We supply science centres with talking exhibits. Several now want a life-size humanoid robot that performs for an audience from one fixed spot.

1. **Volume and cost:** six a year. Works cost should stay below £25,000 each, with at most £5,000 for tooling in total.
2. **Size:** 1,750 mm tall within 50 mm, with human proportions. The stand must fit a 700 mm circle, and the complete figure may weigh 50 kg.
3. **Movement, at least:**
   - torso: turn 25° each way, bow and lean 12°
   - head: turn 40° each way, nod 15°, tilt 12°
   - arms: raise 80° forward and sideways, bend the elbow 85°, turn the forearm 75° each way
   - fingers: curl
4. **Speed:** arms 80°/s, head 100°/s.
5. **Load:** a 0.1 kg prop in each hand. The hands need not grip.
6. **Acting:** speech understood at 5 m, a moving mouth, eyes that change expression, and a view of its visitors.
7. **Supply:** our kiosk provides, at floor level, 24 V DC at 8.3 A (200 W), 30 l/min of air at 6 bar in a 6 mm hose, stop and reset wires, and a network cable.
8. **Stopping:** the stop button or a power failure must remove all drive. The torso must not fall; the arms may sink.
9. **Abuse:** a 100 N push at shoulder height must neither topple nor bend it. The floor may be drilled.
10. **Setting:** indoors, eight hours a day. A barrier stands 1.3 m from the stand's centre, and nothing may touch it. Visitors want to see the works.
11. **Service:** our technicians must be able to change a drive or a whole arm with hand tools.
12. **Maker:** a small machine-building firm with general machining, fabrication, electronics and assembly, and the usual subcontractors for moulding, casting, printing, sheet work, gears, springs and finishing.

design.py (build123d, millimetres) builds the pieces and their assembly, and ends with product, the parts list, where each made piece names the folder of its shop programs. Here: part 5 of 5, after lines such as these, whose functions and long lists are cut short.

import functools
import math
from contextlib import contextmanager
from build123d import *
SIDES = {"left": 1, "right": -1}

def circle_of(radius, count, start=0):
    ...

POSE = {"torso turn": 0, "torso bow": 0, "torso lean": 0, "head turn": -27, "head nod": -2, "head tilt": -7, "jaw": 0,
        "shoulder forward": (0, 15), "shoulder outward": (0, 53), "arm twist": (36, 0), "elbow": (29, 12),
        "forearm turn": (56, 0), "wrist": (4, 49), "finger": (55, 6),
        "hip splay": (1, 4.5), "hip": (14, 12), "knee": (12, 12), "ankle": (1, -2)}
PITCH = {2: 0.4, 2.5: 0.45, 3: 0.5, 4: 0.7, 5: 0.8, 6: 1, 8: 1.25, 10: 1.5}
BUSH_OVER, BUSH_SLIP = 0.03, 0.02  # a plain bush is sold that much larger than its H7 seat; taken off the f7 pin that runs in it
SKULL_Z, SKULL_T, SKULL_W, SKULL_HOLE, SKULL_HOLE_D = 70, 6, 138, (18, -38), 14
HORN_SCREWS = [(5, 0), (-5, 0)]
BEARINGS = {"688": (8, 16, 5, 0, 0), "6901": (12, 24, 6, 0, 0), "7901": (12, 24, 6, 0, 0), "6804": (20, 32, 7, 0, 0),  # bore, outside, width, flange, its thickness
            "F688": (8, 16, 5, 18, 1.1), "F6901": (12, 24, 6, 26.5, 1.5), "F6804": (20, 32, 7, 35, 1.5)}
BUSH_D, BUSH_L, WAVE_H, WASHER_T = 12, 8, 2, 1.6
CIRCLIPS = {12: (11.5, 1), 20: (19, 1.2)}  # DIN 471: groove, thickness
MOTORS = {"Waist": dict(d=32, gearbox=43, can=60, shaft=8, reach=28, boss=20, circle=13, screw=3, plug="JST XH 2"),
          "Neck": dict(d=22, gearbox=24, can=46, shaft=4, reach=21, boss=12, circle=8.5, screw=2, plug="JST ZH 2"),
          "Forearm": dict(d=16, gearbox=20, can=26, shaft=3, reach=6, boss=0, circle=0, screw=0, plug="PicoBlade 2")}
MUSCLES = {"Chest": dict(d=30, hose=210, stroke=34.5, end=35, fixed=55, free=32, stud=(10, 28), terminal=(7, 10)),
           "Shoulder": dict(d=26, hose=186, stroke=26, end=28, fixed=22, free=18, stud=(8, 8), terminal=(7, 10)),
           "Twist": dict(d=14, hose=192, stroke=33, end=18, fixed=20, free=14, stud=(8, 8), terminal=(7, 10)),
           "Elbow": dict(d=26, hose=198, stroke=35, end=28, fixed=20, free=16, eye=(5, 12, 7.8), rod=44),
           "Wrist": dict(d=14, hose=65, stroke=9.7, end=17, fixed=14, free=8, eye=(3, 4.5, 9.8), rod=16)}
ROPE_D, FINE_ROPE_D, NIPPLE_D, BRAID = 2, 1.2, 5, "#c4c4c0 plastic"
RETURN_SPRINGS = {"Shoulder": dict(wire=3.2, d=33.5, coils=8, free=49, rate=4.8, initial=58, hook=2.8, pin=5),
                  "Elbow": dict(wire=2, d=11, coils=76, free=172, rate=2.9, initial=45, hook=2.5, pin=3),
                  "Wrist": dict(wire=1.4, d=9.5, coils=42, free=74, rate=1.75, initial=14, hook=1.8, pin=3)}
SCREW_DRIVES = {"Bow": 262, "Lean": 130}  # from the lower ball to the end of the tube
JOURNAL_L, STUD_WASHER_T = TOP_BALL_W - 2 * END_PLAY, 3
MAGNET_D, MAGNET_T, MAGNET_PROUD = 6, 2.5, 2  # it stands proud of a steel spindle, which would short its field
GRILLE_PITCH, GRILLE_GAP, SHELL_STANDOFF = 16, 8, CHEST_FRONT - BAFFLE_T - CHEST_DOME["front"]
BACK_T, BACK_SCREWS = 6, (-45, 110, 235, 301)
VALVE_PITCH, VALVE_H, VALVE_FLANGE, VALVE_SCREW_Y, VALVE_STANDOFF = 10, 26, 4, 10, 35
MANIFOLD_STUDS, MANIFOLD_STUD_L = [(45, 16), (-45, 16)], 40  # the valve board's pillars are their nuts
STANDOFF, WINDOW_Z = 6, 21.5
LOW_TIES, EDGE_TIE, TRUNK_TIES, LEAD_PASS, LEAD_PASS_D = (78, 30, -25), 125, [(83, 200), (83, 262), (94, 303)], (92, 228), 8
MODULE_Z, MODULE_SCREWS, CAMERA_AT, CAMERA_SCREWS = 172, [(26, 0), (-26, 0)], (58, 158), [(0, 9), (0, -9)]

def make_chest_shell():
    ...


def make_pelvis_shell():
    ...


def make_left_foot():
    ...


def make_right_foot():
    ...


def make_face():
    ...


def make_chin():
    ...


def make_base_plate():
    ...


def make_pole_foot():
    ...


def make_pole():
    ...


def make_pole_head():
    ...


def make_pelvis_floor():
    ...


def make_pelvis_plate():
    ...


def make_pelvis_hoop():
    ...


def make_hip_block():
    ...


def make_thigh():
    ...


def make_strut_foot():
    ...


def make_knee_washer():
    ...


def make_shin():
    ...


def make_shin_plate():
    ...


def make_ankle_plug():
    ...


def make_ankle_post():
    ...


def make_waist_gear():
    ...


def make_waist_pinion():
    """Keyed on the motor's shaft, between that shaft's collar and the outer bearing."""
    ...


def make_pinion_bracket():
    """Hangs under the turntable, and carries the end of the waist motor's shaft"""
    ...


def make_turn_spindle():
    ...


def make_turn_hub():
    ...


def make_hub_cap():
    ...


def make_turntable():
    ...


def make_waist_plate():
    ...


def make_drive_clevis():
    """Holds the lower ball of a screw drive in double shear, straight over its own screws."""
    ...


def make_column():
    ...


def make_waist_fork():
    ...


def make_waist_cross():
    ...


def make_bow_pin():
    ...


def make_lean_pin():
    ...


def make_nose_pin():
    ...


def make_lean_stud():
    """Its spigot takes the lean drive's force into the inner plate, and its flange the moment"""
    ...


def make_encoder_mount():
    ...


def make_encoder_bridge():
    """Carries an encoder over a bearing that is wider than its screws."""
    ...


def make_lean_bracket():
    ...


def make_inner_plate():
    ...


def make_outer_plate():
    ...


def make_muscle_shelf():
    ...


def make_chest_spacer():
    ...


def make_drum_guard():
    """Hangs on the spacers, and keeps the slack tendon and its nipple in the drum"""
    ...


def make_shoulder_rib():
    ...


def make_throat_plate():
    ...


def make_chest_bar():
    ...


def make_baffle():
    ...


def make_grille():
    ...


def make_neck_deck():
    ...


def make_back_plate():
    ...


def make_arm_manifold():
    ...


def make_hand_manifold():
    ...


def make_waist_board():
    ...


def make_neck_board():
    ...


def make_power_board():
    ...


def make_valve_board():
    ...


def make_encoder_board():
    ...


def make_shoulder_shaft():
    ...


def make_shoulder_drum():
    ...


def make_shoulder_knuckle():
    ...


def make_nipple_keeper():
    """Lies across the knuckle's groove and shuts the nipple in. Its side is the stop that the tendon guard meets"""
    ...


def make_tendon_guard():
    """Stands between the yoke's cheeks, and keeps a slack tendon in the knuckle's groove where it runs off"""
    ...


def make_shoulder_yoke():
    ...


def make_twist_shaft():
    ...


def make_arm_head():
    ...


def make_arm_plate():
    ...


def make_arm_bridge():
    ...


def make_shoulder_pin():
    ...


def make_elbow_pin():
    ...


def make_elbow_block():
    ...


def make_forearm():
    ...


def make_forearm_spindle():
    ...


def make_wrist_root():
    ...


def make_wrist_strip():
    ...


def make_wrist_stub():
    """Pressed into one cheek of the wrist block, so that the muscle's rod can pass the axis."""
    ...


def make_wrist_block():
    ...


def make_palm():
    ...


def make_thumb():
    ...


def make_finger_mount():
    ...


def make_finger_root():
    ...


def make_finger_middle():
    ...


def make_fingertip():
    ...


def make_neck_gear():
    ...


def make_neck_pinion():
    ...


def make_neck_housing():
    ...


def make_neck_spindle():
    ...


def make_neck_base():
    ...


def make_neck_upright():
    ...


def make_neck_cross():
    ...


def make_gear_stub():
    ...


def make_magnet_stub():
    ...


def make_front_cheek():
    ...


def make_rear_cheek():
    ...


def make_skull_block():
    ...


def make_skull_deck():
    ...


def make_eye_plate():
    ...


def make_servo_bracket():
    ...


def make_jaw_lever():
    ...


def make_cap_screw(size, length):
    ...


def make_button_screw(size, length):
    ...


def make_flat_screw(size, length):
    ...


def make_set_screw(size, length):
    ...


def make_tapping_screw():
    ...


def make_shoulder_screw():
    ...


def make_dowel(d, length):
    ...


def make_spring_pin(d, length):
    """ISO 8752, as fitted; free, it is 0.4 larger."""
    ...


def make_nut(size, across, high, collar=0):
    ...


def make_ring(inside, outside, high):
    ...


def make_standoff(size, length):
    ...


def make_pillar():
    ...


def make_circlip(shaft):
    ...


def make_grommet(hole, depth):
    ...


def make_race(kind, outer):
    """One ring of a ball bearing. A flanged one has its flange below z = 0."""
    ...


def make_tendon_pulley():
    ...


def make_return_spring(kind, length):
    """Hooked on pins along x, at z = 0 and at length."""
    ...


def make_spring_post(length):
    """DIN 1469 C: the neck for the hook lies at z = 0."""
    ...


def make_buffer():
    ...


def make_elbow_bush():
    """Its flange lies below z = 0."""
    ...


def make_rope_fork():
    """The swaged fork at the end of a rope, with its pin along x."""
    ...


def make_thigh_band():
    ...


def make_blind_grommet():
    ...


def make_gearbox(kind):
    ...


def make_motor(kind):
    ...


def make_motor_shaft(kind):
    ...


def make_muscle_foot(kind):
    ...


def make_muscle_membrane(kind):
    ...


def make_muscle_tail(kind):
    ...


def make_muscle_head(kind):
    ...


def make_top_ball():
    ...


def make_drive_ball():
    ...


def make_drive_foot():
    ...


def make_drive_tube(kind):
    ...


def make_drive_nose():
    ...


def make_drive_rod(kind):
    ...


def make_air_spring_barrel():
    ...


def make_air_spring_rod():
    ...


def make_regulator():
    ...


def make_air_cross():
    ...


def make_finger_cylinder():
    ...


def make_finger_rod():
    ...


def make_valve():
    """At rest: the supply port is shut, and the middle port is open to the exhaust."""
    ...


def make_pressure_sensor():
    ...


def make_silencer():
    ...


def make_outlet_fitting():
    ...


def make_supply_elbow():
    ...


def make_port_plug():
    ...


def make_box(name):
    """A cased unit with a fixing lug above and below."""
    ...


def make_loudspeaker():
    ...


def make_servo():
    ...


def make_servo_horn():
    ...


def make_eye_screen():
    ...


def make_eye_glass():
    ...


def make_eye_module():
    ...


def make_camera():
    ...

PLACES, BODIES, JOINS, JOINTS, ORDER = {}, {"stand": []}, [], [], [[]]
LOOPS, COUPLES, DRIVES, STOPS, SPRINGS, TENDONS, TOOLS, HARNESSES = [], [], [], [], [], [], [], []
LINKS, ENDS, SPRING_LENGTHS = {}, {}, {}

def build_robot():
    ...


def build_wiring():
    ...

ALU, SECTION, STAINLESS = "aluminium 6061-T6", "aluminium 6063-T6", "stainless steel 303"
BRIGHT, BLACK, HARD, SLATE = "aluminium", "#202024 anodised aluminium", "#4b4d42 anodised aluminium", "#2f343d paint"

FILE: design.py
MADE = {
    ("structural steel S355", SLATE): ["Base plate"],
    ("stainless steel 304", "stainless steel"): ["Pole foot", "Pole", "Pole head", "Shin"],
    (ALU, BRIGHT): ["Pelvis floor", "Pelvis plate", "Pelvis hoop", "Strut foot", "Ankle plug", "Ankle post", "Turn hub", "Hub cap", "Turntable", "Waist plate",
                    "Drive clevis", "Encoder bridge", "Inner plate", "Outer plate", "Muscle shelf", "Chest spacer", "Drum guard", "Shoulder rib", "Chest bar",
                    "Baffle", "Neck deck", "Back plate", "Arm manifold", "Hand manifold", "Arm head", "Arm plate", "Arm bridge", "Elbow block", "Forearm",
                    "Wrist root", "Wrist strip", "Wrist block", "Palm", "Finger mount", "Finger middle", "Neck base", "Neck upright", "Front cheek", "Rear cheek",
                    "Skull block", "Skull deck", "Eye plate", "Servo bracket", "Jaw lever", "Pinion bracket", "Shin plate"],
    (ALU, BLACK): ["Hip block", "Waist fork", "Waist cross", "Lean bracket", "Grille", "Throat plate", "Finger root", "Neck cross"],
    (ALU, HARD): ["Shoulder drum", "Shoulder knuckle", "Shoulder yoke", "Neck housing", "Nipple keeper", "Tendon guard"],
    (SECTION, BRIGHT): ["Thigh"],
    (SECTION, BLACK): ["Column"],
    (STAINLESS, "stainless steel"): ["Bow pin", "Lean pin", "Nose pin", "Shoulder shaft", "Shoulder pin", "Elbow pin", "Wrist stub", "Gear stub", "Magnet stub", "Lean stud"],
    ("alloy steel 42CrMo4", "blackened steel"): ["Turn spindle", "Twist shaft", "Forearm spindle", "Neck spindle"],  # bar bought quenched and tempered
    ("steel C45", "steel"): ["Waist gear", "Waist pinion", "Neck gear", "Neck pinion"],
    ("acetal (POM)", "black plastic"): ["Knee washer", "Encoder mount", "Fingertip"],
    ("PETG", "clear"): ["Chest shell", "Pelvis shell"],
    ("PA12", "#e4dade plastic"): ["Face", "Chin"],
    ("PA12", "#e2e0d6 plastic"): ["Left foot", "Right foot", "Thumb"],
    ("FR4", "green"): ["Encoder board", "Neck board", "Waist board", "Valve board", "Power board"]}
STANDARDS = {"Cap screw": "ISO4762", "Button screw": "ISO7380", "Flat screw": "ISO10642", "Set screw": "ISO4026", "Dowel": "ISO2338", "Nut": "ISO4032", "Lock nut": "ISO7040"}


def thread(male, d, start, end, at=(0, 0), pitch=None):
    return {"male": male, "d": d, "pitch": pitch or PITCH[d], "from": [*at, start], "to": [*at, end]}


def bought(name, material, finish, grams, *threads):
    return {"bought": name, "material": material, "finish": finish, "grams": grams, **({"threads": list(threads)} if threads else {})}


def list_pieces():
    pieces = {name: {"folder": name.lower().replace(" ", "_"), "material": material, "finish": finish}
              for (material, finish), names in MADE.items() for name in names}
    for name in PLACES:
        kind, _, size = name.rpartition(" ")
        if kind in STANDARDS:
            pieces[name] = {"bought": f"{STANDARDS[kind]} {size}"}
    for size, length in ((3, STANDOFF), (4, SHELL_STANDOFF)):
        pieces[f"Standoff M{size}x{length}"] = bought(f"male-female hexagon standoff M{size} x {length} + 6", "brass", "nickel", round(size * length / 14, 1),
                                                      thread(True, size, 0, -6), thread(False, size, length, length - min(length - 1, 10)))
    for (kind, (inside, outside, width, flange, _)), grams in zip(BEARINGS.items(), (4, 11, 11, 18, 4.5, 13, 20)):
        form = {"7901": "sealed angular contact", "6804": "sealed deep-groove"}.get(kind, "flanged shielded" if flange else "shielded")
        for ring, share in (("outer", 0.7), ("inner", 0.3)):
            pieces[f"Bearing {kind} {ring}"] = bought(f"{form} ball bearing {kind}, {inside} x {outside} x {width}", "bearing steel", "steel", round(grams * share, 1))
    for kind, rating, grams in (("Waist", "30 rpm, 2.8 N m, 1.2 A, keyed 8 mm shaft for 200 N radial", (200, 210, 14)), ("Neck", "80 rpm, 0.56 N m, 0.5 A", (62, 80, 3)),
                                ("Forearm", "30 rpm, 0.5 N m, 0.2 A", (28, 26, 1))):
        motor = MOTORS[kind]
        name = f"brushed planetary gear motor {motor['d']} mm, 24 V, {rating}, {motor['plug']} {'plug on flying leads' if kind == 'Forearm' else 'socket'}"
        holes = [thread(False, motor["screw"], 0, -5, at) for at in circle_of(motor["circle"], 4, 45) if motor["screw"]]
        pieces |= {f"{kind} gearbox": bought(name, "steel", "steel", grams[0], *holes), f"{kind} motor": bought(name, "steel", "black paint", grams[1]),
                   f"{kind} motor shaft": bought(name, "steel", "steel", grams[2])}
    for (kind, size), ends in zip(MUSCLES.items(), (170, 70, 30, 66, 14)):
        inside, pull, weight = (20, 1500, 0.178) if size["d"] > 20 else (10, 470, 0.094)
        name = f"pneumatic muscle actuator {inside} x {size['hose']}, {pull} N at 6 bar, push-in port"
        studs = [thread(True, size["stud"][0], 0, -size["stud"][1], pitch=1.25)] if "stud" in size else []
        pieces |= {f"{kind} muscle foot": bought(name, "aluminium", BRIGHT, 0.6 * ends, *studs), f"{kind} muscle head": bought(name, "aluminium", BRIGHT, 0.4 * ends),
                   f"{kind} muscle membrane": bought(name, "aramid and chloroprene", "black plastic", round(weight * (size["hose"] - size["stroke"]))),
                   f"{kind} muscle tail": bought(name, "aramid and chloroprene", "black plastic", round(weight * size["stroke"]))}
    for (kind, size), grams in zip(RETURN_SPRINGS.items(), (55, 56, 14)):
        name = (f"extension spring {size['wire']} x {size['d']}, {size['coils']} coils, swivel hooks, free length {size['free']}, {size['rate']} N/mm, "
                f"initial tension {size['initial']} N")
        pieces |= {f"{kind} spring {side}": bought(name, "spring steel", "blackened steel", grams) for side in SIDES}
    screw = "in-line electric linear actuator 24 V, 1.2 A, 700 N at 18 mm/s, ball screw with load brake holding 1500 N, limit switches, stroke 32 (bow) or 25 (lean), ball eyes"
    for kind, grams in (("Bow", (380, 40)), ("Lean", (260, 90))):
        ends = thread(False, 20, 50, 60, pitch=1), thread(False, 20, SCREW_DRIVES[kind], SCREW_DRIVES[kind] - 10, pitch=1)
        pieces |= {f"{kind} drive tube": bought(screw, "aluminium", "black paint", grams[0], *ends),
                   f"{kind} drive rod": bought(screw, "stainless steel", "steel", grams[1])}
    spring, cylinder = "round air cylinder 16 x 50 with eyes, run as an air spring", "pin air cylinder 8 x 15, pulling, spring return, 24 N at 6 bar"
    servo, screen = "mini servo 5 V, metal gears, 0.3 N m, with disc horn and JST ZH 3 socket", "LCD screen 2.2 inch, 240 x 320, SPI"
    return pieces | {
        "Drive foot": bought(screw, "aluminium", BRIGHT, 90, thread(True, 20, 50, 58, pitch=1)),
        "Drive nose": bought(screw, "aluminium", BRIGHT, 35, thread(True, 20, 0, -8, pitch=1)), "Drive ball": bought(screw, "bearing steel", "chrome", 7),
        "Drive top ball": bought(screw, "bearing steel", "chrome", 17),
        "Air spring barrel": bought(spring, "stainless steel", "stainless steel", 150), "Air spring rod": bought(spring, "stainless steel", "chrome", 40),
        "Finger cylinder": bought(cylinder, "brass", "nickel", 12, thread(True, 6, 0, 5)), "Finger rod": bought(cylinder, "stainless steel", "chrome", 2),
        "Servo": bought(servo, "PA6-GF30", "black plastic", 20),
        "Servo horn": bought(servo, "aluminium", BRIGHT, 2, *(thread(False, 2, 14, 10.5, at) for at in HORN_SCREWS)),
        "Eye screen": bought(screen, "ABS", "#3a3640 plastic", 14), "Eye glass": bought(screen, "glass", "#8f7cf0 plastic", 4),
        "Eye module": bought("embedded display module 5 V, 1.5 W, USB, two screen outputs", "FR4", "#3f5a4c plastic", 40, *(thread(False, 3, 0, 6, at) for at in MODULE_SCREWS)),
        "Camera": bought("USB colour camera 5 V, 1 W", "ABS", "#45454d plastic", 20, *(thread(False, 3, 0, 6, at) for at in CAMERA_SCREWS)),
        "Computer": bought("fanless computer 1.6 GHz, 32 GB, 24 V, 18 W, RS-485", "aluminium", BLACK, 380),
        "Amplifier": bought("class D amplifier module 24 V, 20 W", "aluminium", BLACK, 60),
        "Loudspeaker": bought("full-range loudspeaker 102 x 102 x 37, 8 ohm, 20 W", "steel", "#38343f paint", 420),
        "Dump valve": bought("3/2 soft-start and dump solenoid valve 24 V, 2 W, 6 mm push-in ports", "aluminium", BLACK, 110),
        "Valve": bought("3/2 sub-base solenoid valve 10 mm, normally closed, 24 V, 0.5 W held, orifice 1 mm, 7 bar, plug-in pins", "PBT-GF30", "#d8d8d2 plastic", 12),
        "Silencer": bought("flat pneumatic silencer M6, sintered disc", "brass", "brass", 2, thread(True, 6, 0, -4)),
        "Regulator": bought("miniature air pressure regulator with bracket, 4 mm push-in ports", "PBT-GF30", "#4a4c55 plastic", 70),
        "Air cross": bought("push-in distributor, 6 mm through, two 4 mm branches", "PBT-GF30", "black plastic", 14),
        **{name: bought(f"push-in pneumatic fitting M5, {tube} mm tube, straight, 10 bar", "brass", "nickel", 3, thread(True, 5, 0, -4))
           for name, tube in (("Outlet fitting", 3), ("Finger fitting", 2))},
        "Supply elbow": bought("pneumatic swivel L fitting M6, 6 mm tube, 10 bar", "brass", "nickel", 7, thread(True, 6, 0, -4.5)),
        "Port plug M6": bought("screw plug M6 with seal", "brass", "nickel", 2, thread(True, 6, 0, -4)),
        **{f"Circlip {d}": bought(f"shaft circlip DIN 471 {d} x {thick}", "spring steel", "blackened steel", d / 18) for d, (_, thick) in CIRCLIPS.items()},
        **{f"Spring post 8x{length}": bought(f"grooved pin with neck DIN 1469 C 8 x {length}", "steel", "blackened steel", 0.38 * length) for length in (40, 50)},
        "Arm buffer": bought("stop screw M4 x 6 with a polyurethane buffer 8 x 9, 90 Shore A", "steel", "black plastic", 2, thread(True, 4, 0, -6)),
        "Elbow bush": bought("flanged composite bush 8 x 10 x 5.5, ISO 3547, steel with PTFE lining, 140 MPa", "steel", "steel", 2),
        "Manifold stud": bought("socket set screw DIN 913 M3 x 40, 45H, as a stud", "steel", "blackened steel", 1.7, thread(True, 3, 0, -MANIFOLD_STUD_L)),
        "Valve pillar": bought(f"female-female hexagon standoff M3 x {VALVE_STANDOFF}", "brass", "nickel", 6.8, thread(False, 3, 0, 10),
                               thread(False, 3, VALVE_STANDOFF, VALVE_STANDOFF - 10)),
        "Pressure sensor": bought("sub-base air pressure sensor 0 to 10 bar, 5 V, 5 mA, 0.5 to 4.5 V out, plug-in pins", "PBT-GF30", "black plastic", 2),
        "Twist magnet sleeve": bought("brass spacer sleeve 12 x 15 x 12.5", "brass", "brass", 6.5),
        "Large washer M6": bought("heavy washer DIN 7349, 6.4 x 17 x 3", "steel", "zinc steel", 4.6),
        "Wave spring": bought("crest-to-crest wave spring 20.3 x 24, free height 5, 150 N at 2 mm", "spring steel", "steel", 1),
        "Shoulder bush": bought("sintered bronze bush 8 x 12 x 8", "sintered bronze SINT-A50, oil-soaked", "bronze", 3.3),
        "Drum nipple": bought("barrel nipple 5 x 5, swaged on wire rope 2 mm, 7 x 49, 2.8 kN", "stainless steel", "stainless steel", 0.8),
        "Twist nipple": bought("barrel nipple 5 x 7, swaged on wire rope 1.2 mm, 7 x 49, 1.1 kN", "stainless steel", "stainless steel", 1),
        "Rope fork": bought("fork terminal with 3 mm pin, swaged on wire rope 1.2 mm, 7 x 49, 1.1 kN", "stainless steel", "stainless steel", 3),
        "Magnet sleeve": bought("brass spacer sleeve 8 x 10 x 10", "brass", "brass", 2.3),
        "Large washer M4": bought("heavy washer DIN 7349, 4.3 x 12 x 1.6", "steel", "zinc steel", 1.2),
        "Thigh band": bought("cable tie 4.8 x 200, nylon, 220 N", "PA6", "black plastic", 1.2) | {"flexible": True},
        "Blind grommet": bought("blind grommet for a 16 mm hole", "rubber", "black rubber", 2),
        "Tendon pulley": bought("grooved pulley on a ball bearing, 4 x 19 x 6", "bearing steel", "steel", 7),
        "Spring pin": bought("slotted spring pin ISO 8752 3 x 16, heavy duty, 6.32 kN", "spring steel", "blackened steel", 0.5) | {"flexible": True},
        "Stop pin": bought("slotted spring pin ISO 8752 4 x 12, heavy duty, 11.2 kN", "spring steel", "blackened steel", 0.7) | {"flexible": True},
        **{name: bought(f"sleeve grommet, {hole} mm hole", "rubber", "black rubber", hole / 50)
           for name, hole in (("Grommet", 6), ("Back grommet", LEAD_PASS_D), ("Skull grommet", SKULL_HOLE_D))},
        "Magnet": bought("encoder disc magnet 6 x 2.5, bonded NdFeB, Br 0.68 T, diametrically magnetised", "neodymium", "black paint", 0.4),
        "Twist ring magnet": bought("ring magnet 21 x 12 x 5, magnetised across", "neodymium", "nickel", 9),
        "Forearm ring magnet": bought("ring magnet 13 x 8 x 5, magnetised across", "neodymium", "nickel", 3),
        "Shoulder screw": bought("shoulder screw 6 x 8, M5, ISO 7379, 12.9", "alloy steel 12.9", "blackened steel", 6, thread(True, 5, 0, -9.5)),
        "Spindle washer": bought("heavy washer 8.4 x 28 x 4", "steel", "zinc steel", 18),
        "Grille spacer": bought("aluminium spacer M4, 8 x 4", "aluminium", BRIGHT, 0.4),
        "Muscle nut": {"bought": "ISO4032 M10x1.25"}, "Tapping screw": {"bought": "TAPPING 2.9x9.5"}}


def copies(piece, shape):
    return [place * shape for place in PLACES[piece]]


def inside(port):
    return list(Vector(ENDS[port]["at"]) - 3 * Vector(ENDS[port]["out"]))


def gesture(seconds, **angles):
    move = {}
    for key, angle in angles.items():
        side, _, axis = key.replace("_", " ").partition(" ")
        if side not in SIDES:
            move[key.replace("_", " ")] = angle - POSE[key.replace("_", " ")]
        elif axis == "hand":
            move |= {f"{side} finger {k}": angle - POSE["finger"][side == "right"] for k in range(1, 5)}
        else:
            move[f"{side} {axis}"] = angle - POSE[axis][side == "right"]
    return {"move": move, "seconds": seconds}


if __name__ == "__main__":
    build_robot()
    build_wiring()
    assembly = Compound(children=[
        *copies("Base plate", make_base_plate()),  # Base plate
        *copies("Pole foot", make_pole_foot()),  # Pole foot
        *copies("Pole", make_pole()),  # Pole
        *copies("Pole head", make_pole_head()),  # Pole head
        *copies("Pelvis floor", make_pelvis_floor()),  # Pelvis floor
        *copies("Flat screw M6x20", make_flat_screw(6, 20)),  # Flat screw M6x20
        *copies("Dowel 8x32", make_dowel(8, 32)),  # Dowel 8x32
        *copies("Waist gear", make_waist_gear()),  # Waist gear
        *copies("Turn spindle", make_turn_spindle()),  # Turn spindle
        *copies("Cap screw M5x20", make_cap_screw(5, 20)),  # Cap screw M5x20
        *copies("Spindle washer", make_ring(8.4, 28, 4)),  # Spindle washer
        *copies("Button screw M8x16", make_button_screw(8, 16)),  # Button screw M8x16
        *copies("Turntable", make_turntable()),  # Turntable
        *copies("Turn hub", make_turn_hub()),  # Turn hub
        *copies("Button screw M4x16", make_button_screw(4, 16)),  # Button screw M4x16
        *copies("Bearing 6804 outer", make_race("6804", outer=True)),  # Bearing 6804 outer
        *copies("Bearing 6804 inner", make_race("6804", outer=False)),  # Bearing 6804 inner
        *copies("Drive clevis", make_drive_clevis()),  # Drive clevis
        *copies("Wave spring", make_ring(20.3, 24, WAVE_H)),  # Wave spring
        *copies("Waist gearbox", make_gearbox("Waist")),  # Waist gearbox
        *copies("Waist motor", make_motor("Waist")),  # Waist motor
        *copies("Waist motor shaft", make_motor_shaft("Waist")),  # Waist motor shaft
        *copies("Button screw M3x12", make_button_screw(3, 12)),  # Button screw M3x12
        *copies("Waist pinion", make_waist_pinion()),  # Waist pinion
        *copies("Pinion bracket", make_pinion_bracket()),  # Pinion bracket
        *copies("Cap screw M5x30", make_cap_screw(5, 30)),  # Cap screw M5x30
        *copies("Set screw M4x4", make_set_screw(4, 4)),  # Set screw M4x4
        *copies("Circlip 20", make_circlip(20)),  # Circlip 20
        *copies("Magnet", make_ring(0, MAGNET_D, MAGNET_T)),  # Magnet
        *copies("Hub cap", make_hub_cap()),  # Hub cap
        *copies("Encoder board", make_encoder_board()),  # Encoder board
        *copies("Cap screw M2x4", make_cap_screw(2, 4)),  # Cap screw M2x4
        *copies("Column", make_column()),  # Column
        *copies("Waist fork", make_waist_fork()),  # Waist fork
        *copies("Button screw M5x10", make_button_screw(5, 10)),  # Button screw M5x10
        *copies("Bearing F6901 outer", make_race("F6901", outer=True)),  # Bearing F6901 outer
        *copies("Bearing F6901 inner", make_race("F6901", outer=False)),  # Bearing F6901 inner
        *copies("Waist cross", make_waist_cross()),  # Waist cross
        *copies("Bow pin", make_bow_pin()),  # Bow pin
        *copies("Lean pin", make_lean_pin()),  # Lean pin
        *copies("Encoder bridge", make_encoder_bridge()),  # Encoder bridge
        *copies("Cap screw M2x8", make_cap_screw(2, 8)),  # Cap screw M2x8
        *copies("Lean bracket", make_lean_bracket()),  # Lean bracket
        *copies("Nose pin", make_nose_pin()),  # Nose pin
        *copies("Set screw M5x8", make_set_screw(5, 8)),  # Set screw M5x8
        *copies("Waist plate", make_waist_plate()),  # Waist plate
        *copies("Cap screw M4x16", make_cap_screw(4, 16)),  # Cap screw M4x16
        *copies("Bow drive tube", make_drive_tube("Bow")),  # Bow drive tube
        *copies("Bow drive rod", make_drive_rod("Bow")),  # Bow drive rod
        *copies("Drive foot", make_drive_foot()),  # Drive foot
        *copies("Drive nose", make_drive_nose()),  # Drive nose
        *copies("Drive ball", make_drive_ball()),  # Drive ball
        *copies("Drive top ball", make_top_ball()),  # Drive top ball
        *copies("Lean stud", make_lean_stud()),  # Lean stud
        *copies("Cap screw M6x45", make_cap_screw(6, 45)),  # Cap screw M6x45
        *copies("Lock nut M6", make_nut(6, 10, 5.2, 7)),  # Lock nut M6
        *copies("Cap screw M6x12", make_cap_screw(6, 12)),  # Cap screw M6x12
        *copies("Large washer M6", make_ring(6.4, 17, STUD_WASHER_T)),  # Large washer M6
        *copies("Lean drive tube", make_drive_tube("Lean")),  # Lean drive tube
        *copies("Lean drive rod", make_drive_rod("Lean")),  # Lean drive rod
        *copies("Pelvis plate", make_pelvis_plate()),  # Pelvis plate
        *copies("Cap screw M6x20", make_cap_screw(6, 20)),  # Cap screw M6x20
        *copies("Pelvis hoop", make_pelvis_hoop()),  # Pelvis hoop
        *copies("Air cross", make_air_cross()),  # Air cross
        *copies("Cap screw M3x20", make_cap_screw(3, 20)),  # Cap screw M3x20
        *copies("Shin", make_shin()),  # Shin
        *copies("Shin plate", make_shin_plate()),  # Shin plate
        *copies("Ankle plug", make_ankle_plug()),  # Ankle plug
        *copies("Ankle post", make_ankle_post()),  # Ankle post
        *copies("Cap screw M6x16", make_cap_screw(6, 16)),  # Cap screw M6x16

        *copies("Left foot", make_left_foot()),  # Left foot
        *copies("Right foot", make_right_foot()),  # Right foot
        *copies("Flat screw M4x16", make_flat_screw(4, 16)),  # Flat screw M4x16
        *copies("Knee washer", make_knee_washer()),  # Knee washer
        *copies("Thigh", make_thigh()),  # Thigh
        *copies("Thigh band", make_thigh_band()),  # Thigh band
        *copies("Blind grommet", make_blind_grommet()),  # Blind grommet
        *copies("Cap screw M8x50", make_cap_screw(8, 50)),  # Cap screw M8x50
        *copies("Lock nut M8", make_nut(8, 13, 6.8, 9.2)),  # Lock nut M8
        *copies("Strut foot", make_strut_foot()),  # Strut foot
        *copies("Button screw M4x10", make_button_screw(4, 10)),  # Button screw M4x10
        *copies("Regulator", make_regulator()),  # Regulator
        *copies("Button screw M3x6", make_button_screw(3, 6)),  # Button screw M3x6
        *copies("Hip block", make_hip_block()),  # Hip block
        *copies("Cap screw M8x60", make_cap_screw(8, 60)),  # Cap screw M8x60
        *copies("Air spring barrel", make_air_spring_barrel()),  # Air spring barrel
        *copies("Air spring rod", make_air_spring_rod()),  # Air spring rod
        *copies("Shoulder screw", make_shoulder_screw()),  # Shoulder screw
        *copies("Cap screw M8x20", make_cap_screw(8, 20)),  # Cap screw M8x20
        *copies("Inner plate", make_inner_plate()),  # Inner plate
        *copies("Bearing F6804 outer", make_race("F6804", outer=True)),  # Bearing F6804 outer
        *copies("Bearing F6804 inner", make_race("F6804", outer=False)),  # Bearing F6804 inner
        *copies("Muscle shelf", make_muscle_shelf()),  # Muscle shelf
        *copies("Chest spacer", make_chest_spacer()),  # Chest spacer
        *copies("Large washer M4", make_ring(4.3, 12, WASHER_T)),  # Large washer M4
        *copies("Drum guard", make_drum_guard()),  # Drum guard
        *copies("Drum nipple", make_dowel(NIPPLE_D - 0.1, 5)),  # Drum nipple
        *copies("Shoulder drum", make_shoulder_drum()),  # Shoulder drum
        *copies("Chest muscle foot", make_muscle_foot("Chest")),  # Chest muscle foot
        *copies("Chest muscle membrane", make_muscle_membrane("Chest")),  # Chest muscle membrane
        *copies("Chest muscle tail", make_muscle_tail("Chest")),  # Chest muscle tail
        *copies("Chest muscle head", make_muscle_head("Chest")),  # Chest muscle head
        *copies("Muscle nut", make_nut(10, 16, 8.4)),  # Muscle nut
        *copies("Outer plate", make_outer_plate()),  # Outer plate
        *copies("Shoulder shaft", make_shoulder_shaft()),  # Shoulder shaft
        *copies("Dowel 6x45", make_dowel(6, 45)),  # Dowel 6x45
        *copies("Dowel 6x18", make_dowel(6, 18)),  # Dowel 6x18
        *copies("Spring post 8x50", make_spring_post(50)),  # Spring post 8x50
        *copies("Shoulder rib", make_shoulder_rib()),  # Shoulder rib
        *copies("Chest bar", make_chest_bar()),  # Chest bar
        *copies("Neck deck", make_neck_deck()),  # Neck deck
        *copies("Neck housing", make_neck_housing()),  # Neck housing
        *copies("Button screw M3x10", make_button_screw(3, 10)),  # Button screw M3x10
        *copies("Bearing 688 outer", make_race("688", outer=True)),  # Bearing 688 outer
        *copies("Bearing 688 inner", make_race("688", outer=False)),  # Bearing 688 inner
        *copies("Neck spindle", make_neck_spindle()),  # Neck spindle
        *copies("Encoder mount", make_encoder_mount()),  # Encoder mount
        *copies("Neck gearbox", make_gearbox("Neck")),  # Neck gearbox
        *copies("Neck motor", make_motor("Neck")),  # Neck motor
        *copies("Neck motor shaft", make_motor_shaft("Neck")),  # Neck motor shaft
        *copies("Cap screw M2x10", make_cap_screw(2, 10)),  # Cap screw M2x10
        *copies("Neck gear", make_neck_gear()),  # Neck gear
        *copies("Dowel 4x12", make_dowel(4, 12)),  # Dowel 4x12
        *copies("Spring pin", make_spring_pin(3, 16)),  # Spring pin
        *copies("Stop pin", make_spring_pin(4, 12)),  # Stop pin
        *copies("Neck pinion", make_neck_pinion()),  # Neck pinion
        *copies("Set screw M3x4", make_set_screw(3, 4)),  # Set screw M3x4
        *copies("Neck base", make_neck_base()),  # Neck base
        *copies("Throat plate", make_throat_plate()),  # Throat plate
        *copies("Dowel 3x10", make_dowel(3, 10)),  # Dowel 3x10
        *copies("Neck cross", make_neck_cross()),  # Neck cross
        *copies("Gear stub", make_gear_stub()),  # Gear stub
        *copies("Dowel 3x16", make_dowel(3, 16)),  # Dowel 3x16
        *copies("Magnet stub", make_magnet_stub()),  # Magnet stub
        *copies("Rear cheek", make_rear_cheek()),  # Rear cheek
        *copies("Bearing F688 outer", make_race("F688", outer=True)),  # Bearing F688 outer
        *copies("Bearing F688 inner", make_race("F688", outer=False)),  # Bearing F688 inner
        *copies("Front cheek", make_front_cheek()),  # Front cheek
        *copies("Neck upright", make_neck_upright()),  # Neck upright
        *copies("Skull block", make_skull_block()),  # Skull block
        *copies("Skull deck", make_skull_deck()),  # Skull deck
        *copies("Servo bracket", make_servo_bracket()),  # Servo bracket
        *copies("Servo", make_servo()),  # Servo
        *copies("Servo horn", make_servo_horn()),  # Servo horn
        *copies("Jaw lever", make_jaw_lever()),  # Jaw lever
        *copies("Cap screw M2x6", make_cap_screw(2, 6)),  # Cap screw M2x6
        *copies("Chin", make_chin()),  # Chin
        *copies("Tapping screw", make_tapping_screw()),  # Tapping screw
        *copies("Eye plate", make_eye_plate()),  # Eye plate
        *copies("Eye module", make_eye_module()),  # Eye module
        *copies("Camera", make_camera()),  # Camera
        *copies("Button screw M3x8", make_button_screw(3, 8)),  # Button screw M3x8
        *copies("Eye screen", make_eye_screen()),  # Eye screen
        *copies("Eye glass", make_eye_glass()),  # Eye glass
        *copies("Back plate", make_back_plate()),  # Back plate
        *copies("Computer", make_box("Computer")),  # Computer
        *copies("Amplifier", make_box("Amplifier")),  # Amplifier
        *copies("Dump valve", make_box("Dump valve")),  # Dump valve
        *copies("Standoff M3x6", make_standoff(3, 6)),  # Standoff M3x6
        *copies("Power board", make_power_board()),  # Power board
        *copies("Neck board", make_neck_board()),  # Neck board
        *copies("Waist board", make_waist_board()),  # Waist board
        *copies("Arm manifold", make_arm_manifold()),  # Arm manifold
        *copies("Hand manifold", make_hand_manifold()),  # Hand manifold
        *copies("Manifold stud", make_set_screw(3, MANIFOLD_STUD_L)),  # Manifold stud
        *copies("Valve pillar", make_pillar()),  # Valve pillar
        *copies("Silencer", make_silencer()),  # Silencer
        *copies("Supply elbow", make_supply_elbow()),  # Supply elbow
        *copies("Outlet fitting", make_outlet_fitting()),  # Outlet fitting
        *copies("Valve", make_valve()),  # Valve
        *copies("Pressure sensor", make_pressure_sensor()),  # Pressure sensor
        *copies("Valve board", make_valve_board()),  # Valve board
        *copies("Finger fitting", make_outlet_fitting()),  # Finger fitting
        *copies("Port plug M6", make_port_plug()),  # Port plug M6
        *copies("Baffle", make_baffle()),  # Baffle
        *copies("Loudspeaker", make_loudspeaker()),  # Loudspeaker
        *copies("Grille spacer", make_ring(4.3, 8, GRILLE_GAP - 4)),  # Grille spacer
        *copies("Grille", make_grille()),  # Grille
        *copies("Standoff M4x18", make_standoff(4, 18)),  # Standoff M4x18
        *copies("Chest shell", make_chest_shell()),  # Chest shell
        *copies("Button screw M4x8", make_button_screw(4, 8)),  # Button screw M4x8
        *copies("Pelvis shell", make_pelvis_shell()),  # Pelvis shell
        *copies("Face", make_face()),  # Face
        *copies("Shoulder knuckle", make_shoulder_knuckle()),  # Shoulder knuckle
        *copies("Shoulder yoke", make_shoulder_yoke()),  # Shoulder yoke
        *copies("Shoulder bush", make_ring(8.03, BUSH_D + BUSH_OVER, BUSH_L)),  # Shoulder bush
        *copies("Spring post 8x40", make_spring_post(40)),  # Spring post 8x40
        *copies("Arm buffer", make_buffer()),  # Arm buffer
        *copies("Twist nipple", make_dowel(NIPPLE_D - 0.1, 7)),  # Twist nipple
        *copies("Bearing 7901 outer", make_race("7901", outer=True)),  # Bearing 7901 outer
        *copies("Bearing 7901 inner", make_race("7901", outer=False)),  # Bearing 7901 inner
        *copies("Bearing 6901 outer", make_race("6901", outer=True)),  # Bearing 6901 outer
        *copies("Bearing 6901 inner", make_race("6901", outer=False)),  # Bearing 6901 inner
        *copies("Arm head", make_arm_head()),  # Arm head
        *copies("Twist shaft", make_twist_shaft()),  # Twist shaft
        *copies("Twist magnet sleeve", make_ring(12.1, 15, 12.5)),  # Twist magnet sleeve
        *copies("Tendon pulley", make_tendon_pulley()),  # Tendon pulley
        *copies("Dowel 4x40", make_dowel(4, 40)),  # Dowel 4x40
        *copies("Twist ring magnet", make_ring(12.05, 21, 5)),  # Twist ring magnet
        *copies("Circlip 12", make_circlip(12)),  # Circlip 12
        *copies("Arm bridge", make_arm_bridge()),  # Arm bridge
        *copies("Shoulder muscle foot", make_muscle_foot("Shoulder")),  # Shoulder muscle foot
        *copies("Shoulder muscle membrane", make_muscle_membrane("Shoulder")),  # Shoulder muscle membrane
        *copies("Shoulder muscle tail", make_muscle_tail("Shoulder")),  # Shoulder muscle tail
        *copies("Shoulder muscle head", make_muscle_head("Shoulder")),  # Shoulder muscle head
        *copies("Twist muscle foot", make_muscle_foot("Twist")),  # Twist muscle foot
        *copies("Twist muscle membrane", make_muscle_membrane("Twist")),  # Twist muscle membrane
        *copies("Twist muscle tail", make_muscle_tail("Twist")),  # Twist muscle tail
        *copies("Twist muscle head", make_muscle_head("Twist")),  # Twist muscle head
        *copies("Arm plate", make_arm_plate()),  # Arm plate
        *copies("Elbow bush", make_elbow_bush()),  # Elbow bush
        *copies("Button screw M4x12", make_button_screw(4, 12)),  # Button screw M4x12
        *copies("Elbow block", make_elbow_block()),  # Elbow block
        *copies("Elbow pin", make_elbow_pin()),  # Elbow pin
        *copies("Set screw M4x6", make_set_screw(4, 6)),  # Set screw M4x6
        *copies("Elbow muscle foot", make_muscle_foot("Elbow")),  # Elbow muscle foot
        *copies("Elbow muscle membrane", make_muscle_membrane("Elbow")),  # Elbow muscle membrane
        *copies("Elbow muscle tail", make_muscle_tail("Elbow")),  # Elbow muscle tail
        *copies("Elbow muscle head", make_muscle_head("Elbow")),  # Elbow muscle head
        *copies("Dowel 5x20", make_dowel(5, 20)),  # Dowel 5x20
        *copies("Elbow spring left", make_return_spring("Elbow", SPRING_LENGTHS["Elbow", "left"])),  # Elbow spring left
        *copies("Elbow spring right", make_return_spring("Elbow", SPRING_LENGTHS["Elbow", "right"])),  # Elbow spring right
        *copies("Rope fork", make_rope_fork()),  # Rope fork
        *copies("Forearm", make_forearm()),  # Forearm
        *copies("Forearm gearbox", make_gearbox("Forearm")),  # Forearm gearbox
        *copies("Forearm motor", make_motor("Forearm")),  # Forearm motor
        *copies("Forearm motor shaft", make_motor_shaft("Forearm")),  # Forearm motor shaft
        *copies("Forearm spindle", make_forearm_spindle()),  # Forearm spindle
        *copies("Grommet", make_grommet(6, 2.5)),  # Grommet
        *copies("Back grommet", make_grommet(LEAD_PASS_D, BACK_T)),  # Back grommet
        *copies("Skull grommet", make_grommet(SKULL_HOLE_D, SKULL_T)),  # Skull grommet
        *copies("Set screw M3x3", make_set_screw(3, 3)),  # Set screw M3x3
        *copies("Magnet sleeve", make_ring(8.1, 10, 10)),  # Magnet sleeve
        *copies("Forearm ring magnet", make_ring(8.05, 13, 5)),  # Forearm ring magnet
        *copies("Wrist root", make_wrist_root()),  # Wrist root
        *copies("Wrist block", make_wrist_block()),  # Wrist block
        *copies("Dowel 3x20", make_dowel(3, 20)),  # Dowel 3x20
        *copies("Dowel 3x30", make_dowel(3, 30)),  # Dowel 3x30
        *copies("Wrist stub", make_wrist_stub()),  # Wrist stub
        *copies("Wrist spring left", make_return_spring("Wrist", SPRING_LENGTHS["Wrist", "left"])),  # Wrist spring left
        *copies("Wrist spring right", make_return_spring("Wrist", SPRING_LENGTHS["Wrist", "right"])),  # Wrist spring right
        *copies("Wrist muscle foot", make_muscle_foot("Wrist")),  # Wrist muscle foot
        *copies("Wrist muscle membrane", make_muscle_membrane("Wrist")),  # Wrist muscle membrane
        *copies("Wrist muscle tail", make_muscle_tail("Wrist")),  # Wrist muscle tail
        *copies("Wrist muscle head", make_muscle_head("Wrist")),  # Wrist muscle head
        *copies("Wrist strip", make_wrist_strip()),  # Wrist strip
        *copies("Button screw M2.5x8", make_button_screw(2.5, 8)),  # Button screw M2.5x8
        *copies("Palm", make_palm()),  # Palm
        *copies("Thumb", make_thumb()),  # Thumb
        *copies("Finger mount", make_finger_mount()),  # Finger mount
        *copies("Finger cylinder", make_finger_cylinder()),  # Finger cylinder
        *copies("Finger rod", make_finger_rod()),  # Finger rod
        *copies("Finger root", make_finger_root()),  # Finger root
        *copies("Finger middle", make_finger_middle()),  # Finger middle
        *copies("Dowel 3x14", make_dowel(3, 14)),  # Dowel 3x14
        *copies("Fingertip", make_fingertip()),  # Fingertip
        *copies("Shoulder pin", make_shoulder_pin()),  # Shoulder pin
        *copies("Set screw M3x8", make_set_screw(3, 8)),  # Set screw M3x8
        *copies("Nipple keeper", make_nipple_keeper()),  # Nipple keeper
        *copies("Tendon guard", make_tendon_guard()),  # Tendon guard
        *copies("Shoulder spring left", make_return_spring("Shoulder", SPRING_LENGTHS["Shoulder", "left"])),  # Shoulder spring left
        *copies("Shoulder spring right", make_return_spring("Shoulder", SPRING_LENGTHS["Shoulder", "right"])),  # Shoulder spring right
    ])

    show = [gesture(1.5, head_turn=15, head_tilt=6, jaw=12, torso_turn=14, right_shoulder_forward=65, right_shoulder_outward=25, right_elbow=85, right_wrist=-10,
                    right_forearm_turn=70, right_hand=0, left_shoulder_outward=18, left_arm_twist=5, left_elbow=50, left_hand=10),
            gesture(0.8, jaw=1, head_nod=-10, torso_lean=6, right_arm_twist=-35, right_wrist=25, left_forearm_turn=-20),
            gesture(1.5, head_turn=-25, head_tilt=-5, jaw=14, torso_turn=-16, torso_lean=-5, right_shoulder_forward=25, right_shoulder_outward=45, right_elbow=45,
                    right_forearm_turn=-60, right_hand=45, left_shoulder_forward=35, left_shoulder_outward=60, left_arm_twist=-25, left_elbow=35,
                    left_forearm_turn=-65, left_wrist=35, left_hand=0),
            gesture(1.4, head_turn=0, head_tilt=0, head_nod=16, jaw=0, torso_turn=0, torso_lean=0, torso_bow=13, right_shoulder_forward=0, right_shoulder_outward=70,
                    right_elbow=10, right_hand=0, left_shoulder_forward=30, left_shoulder_outward=12, left_arm_twist=45, left_elbow=80, left_forearm_turn=0, left_hand=55)]
    show.append({"move": {joint: 0 for step in show for joint in step["move"]}, "seconds": 1.3})

    product = {
        "name": "RoboThespian exhibition humanoid robot", "yearly": 6, "pieces": list_pieces(), "bodies": BODIES, "joins": JOINS, "joints": JOINTS,
        "loops": LOOPS, "couples": COUPLES, "stops": STOPS, "springs": SPRINGS, "cables": TENDONS, "harnesses": HARNESSES, "drives": DRIVES, "tools": TOOLS,
        "order": ORDER[0], "show": show,
        # These are screwed together to have their dowel holes drilled and reamed, and stay together as a set.
        "tolerances": {"together": [["Arm head", "Arm plate"], ["Arm bridge", "Arm plate"], ["Neck base", "Neck upright"]]},
        "spec": {"size": [None, None, 1750], "grams": 44000, "volts": 24, "watts": 200,
                 "flows": [{"of": "air", "bar": 6, "in": inside("row 1 right"), "out": inside("row 1 left"), "bore": 3},
                           {"of": "air", "bar": 6, "in": inside("left elbow valve"), "out": inside("exhaust 2 left"), "bore": 1}]}}  # without power a muscle vents
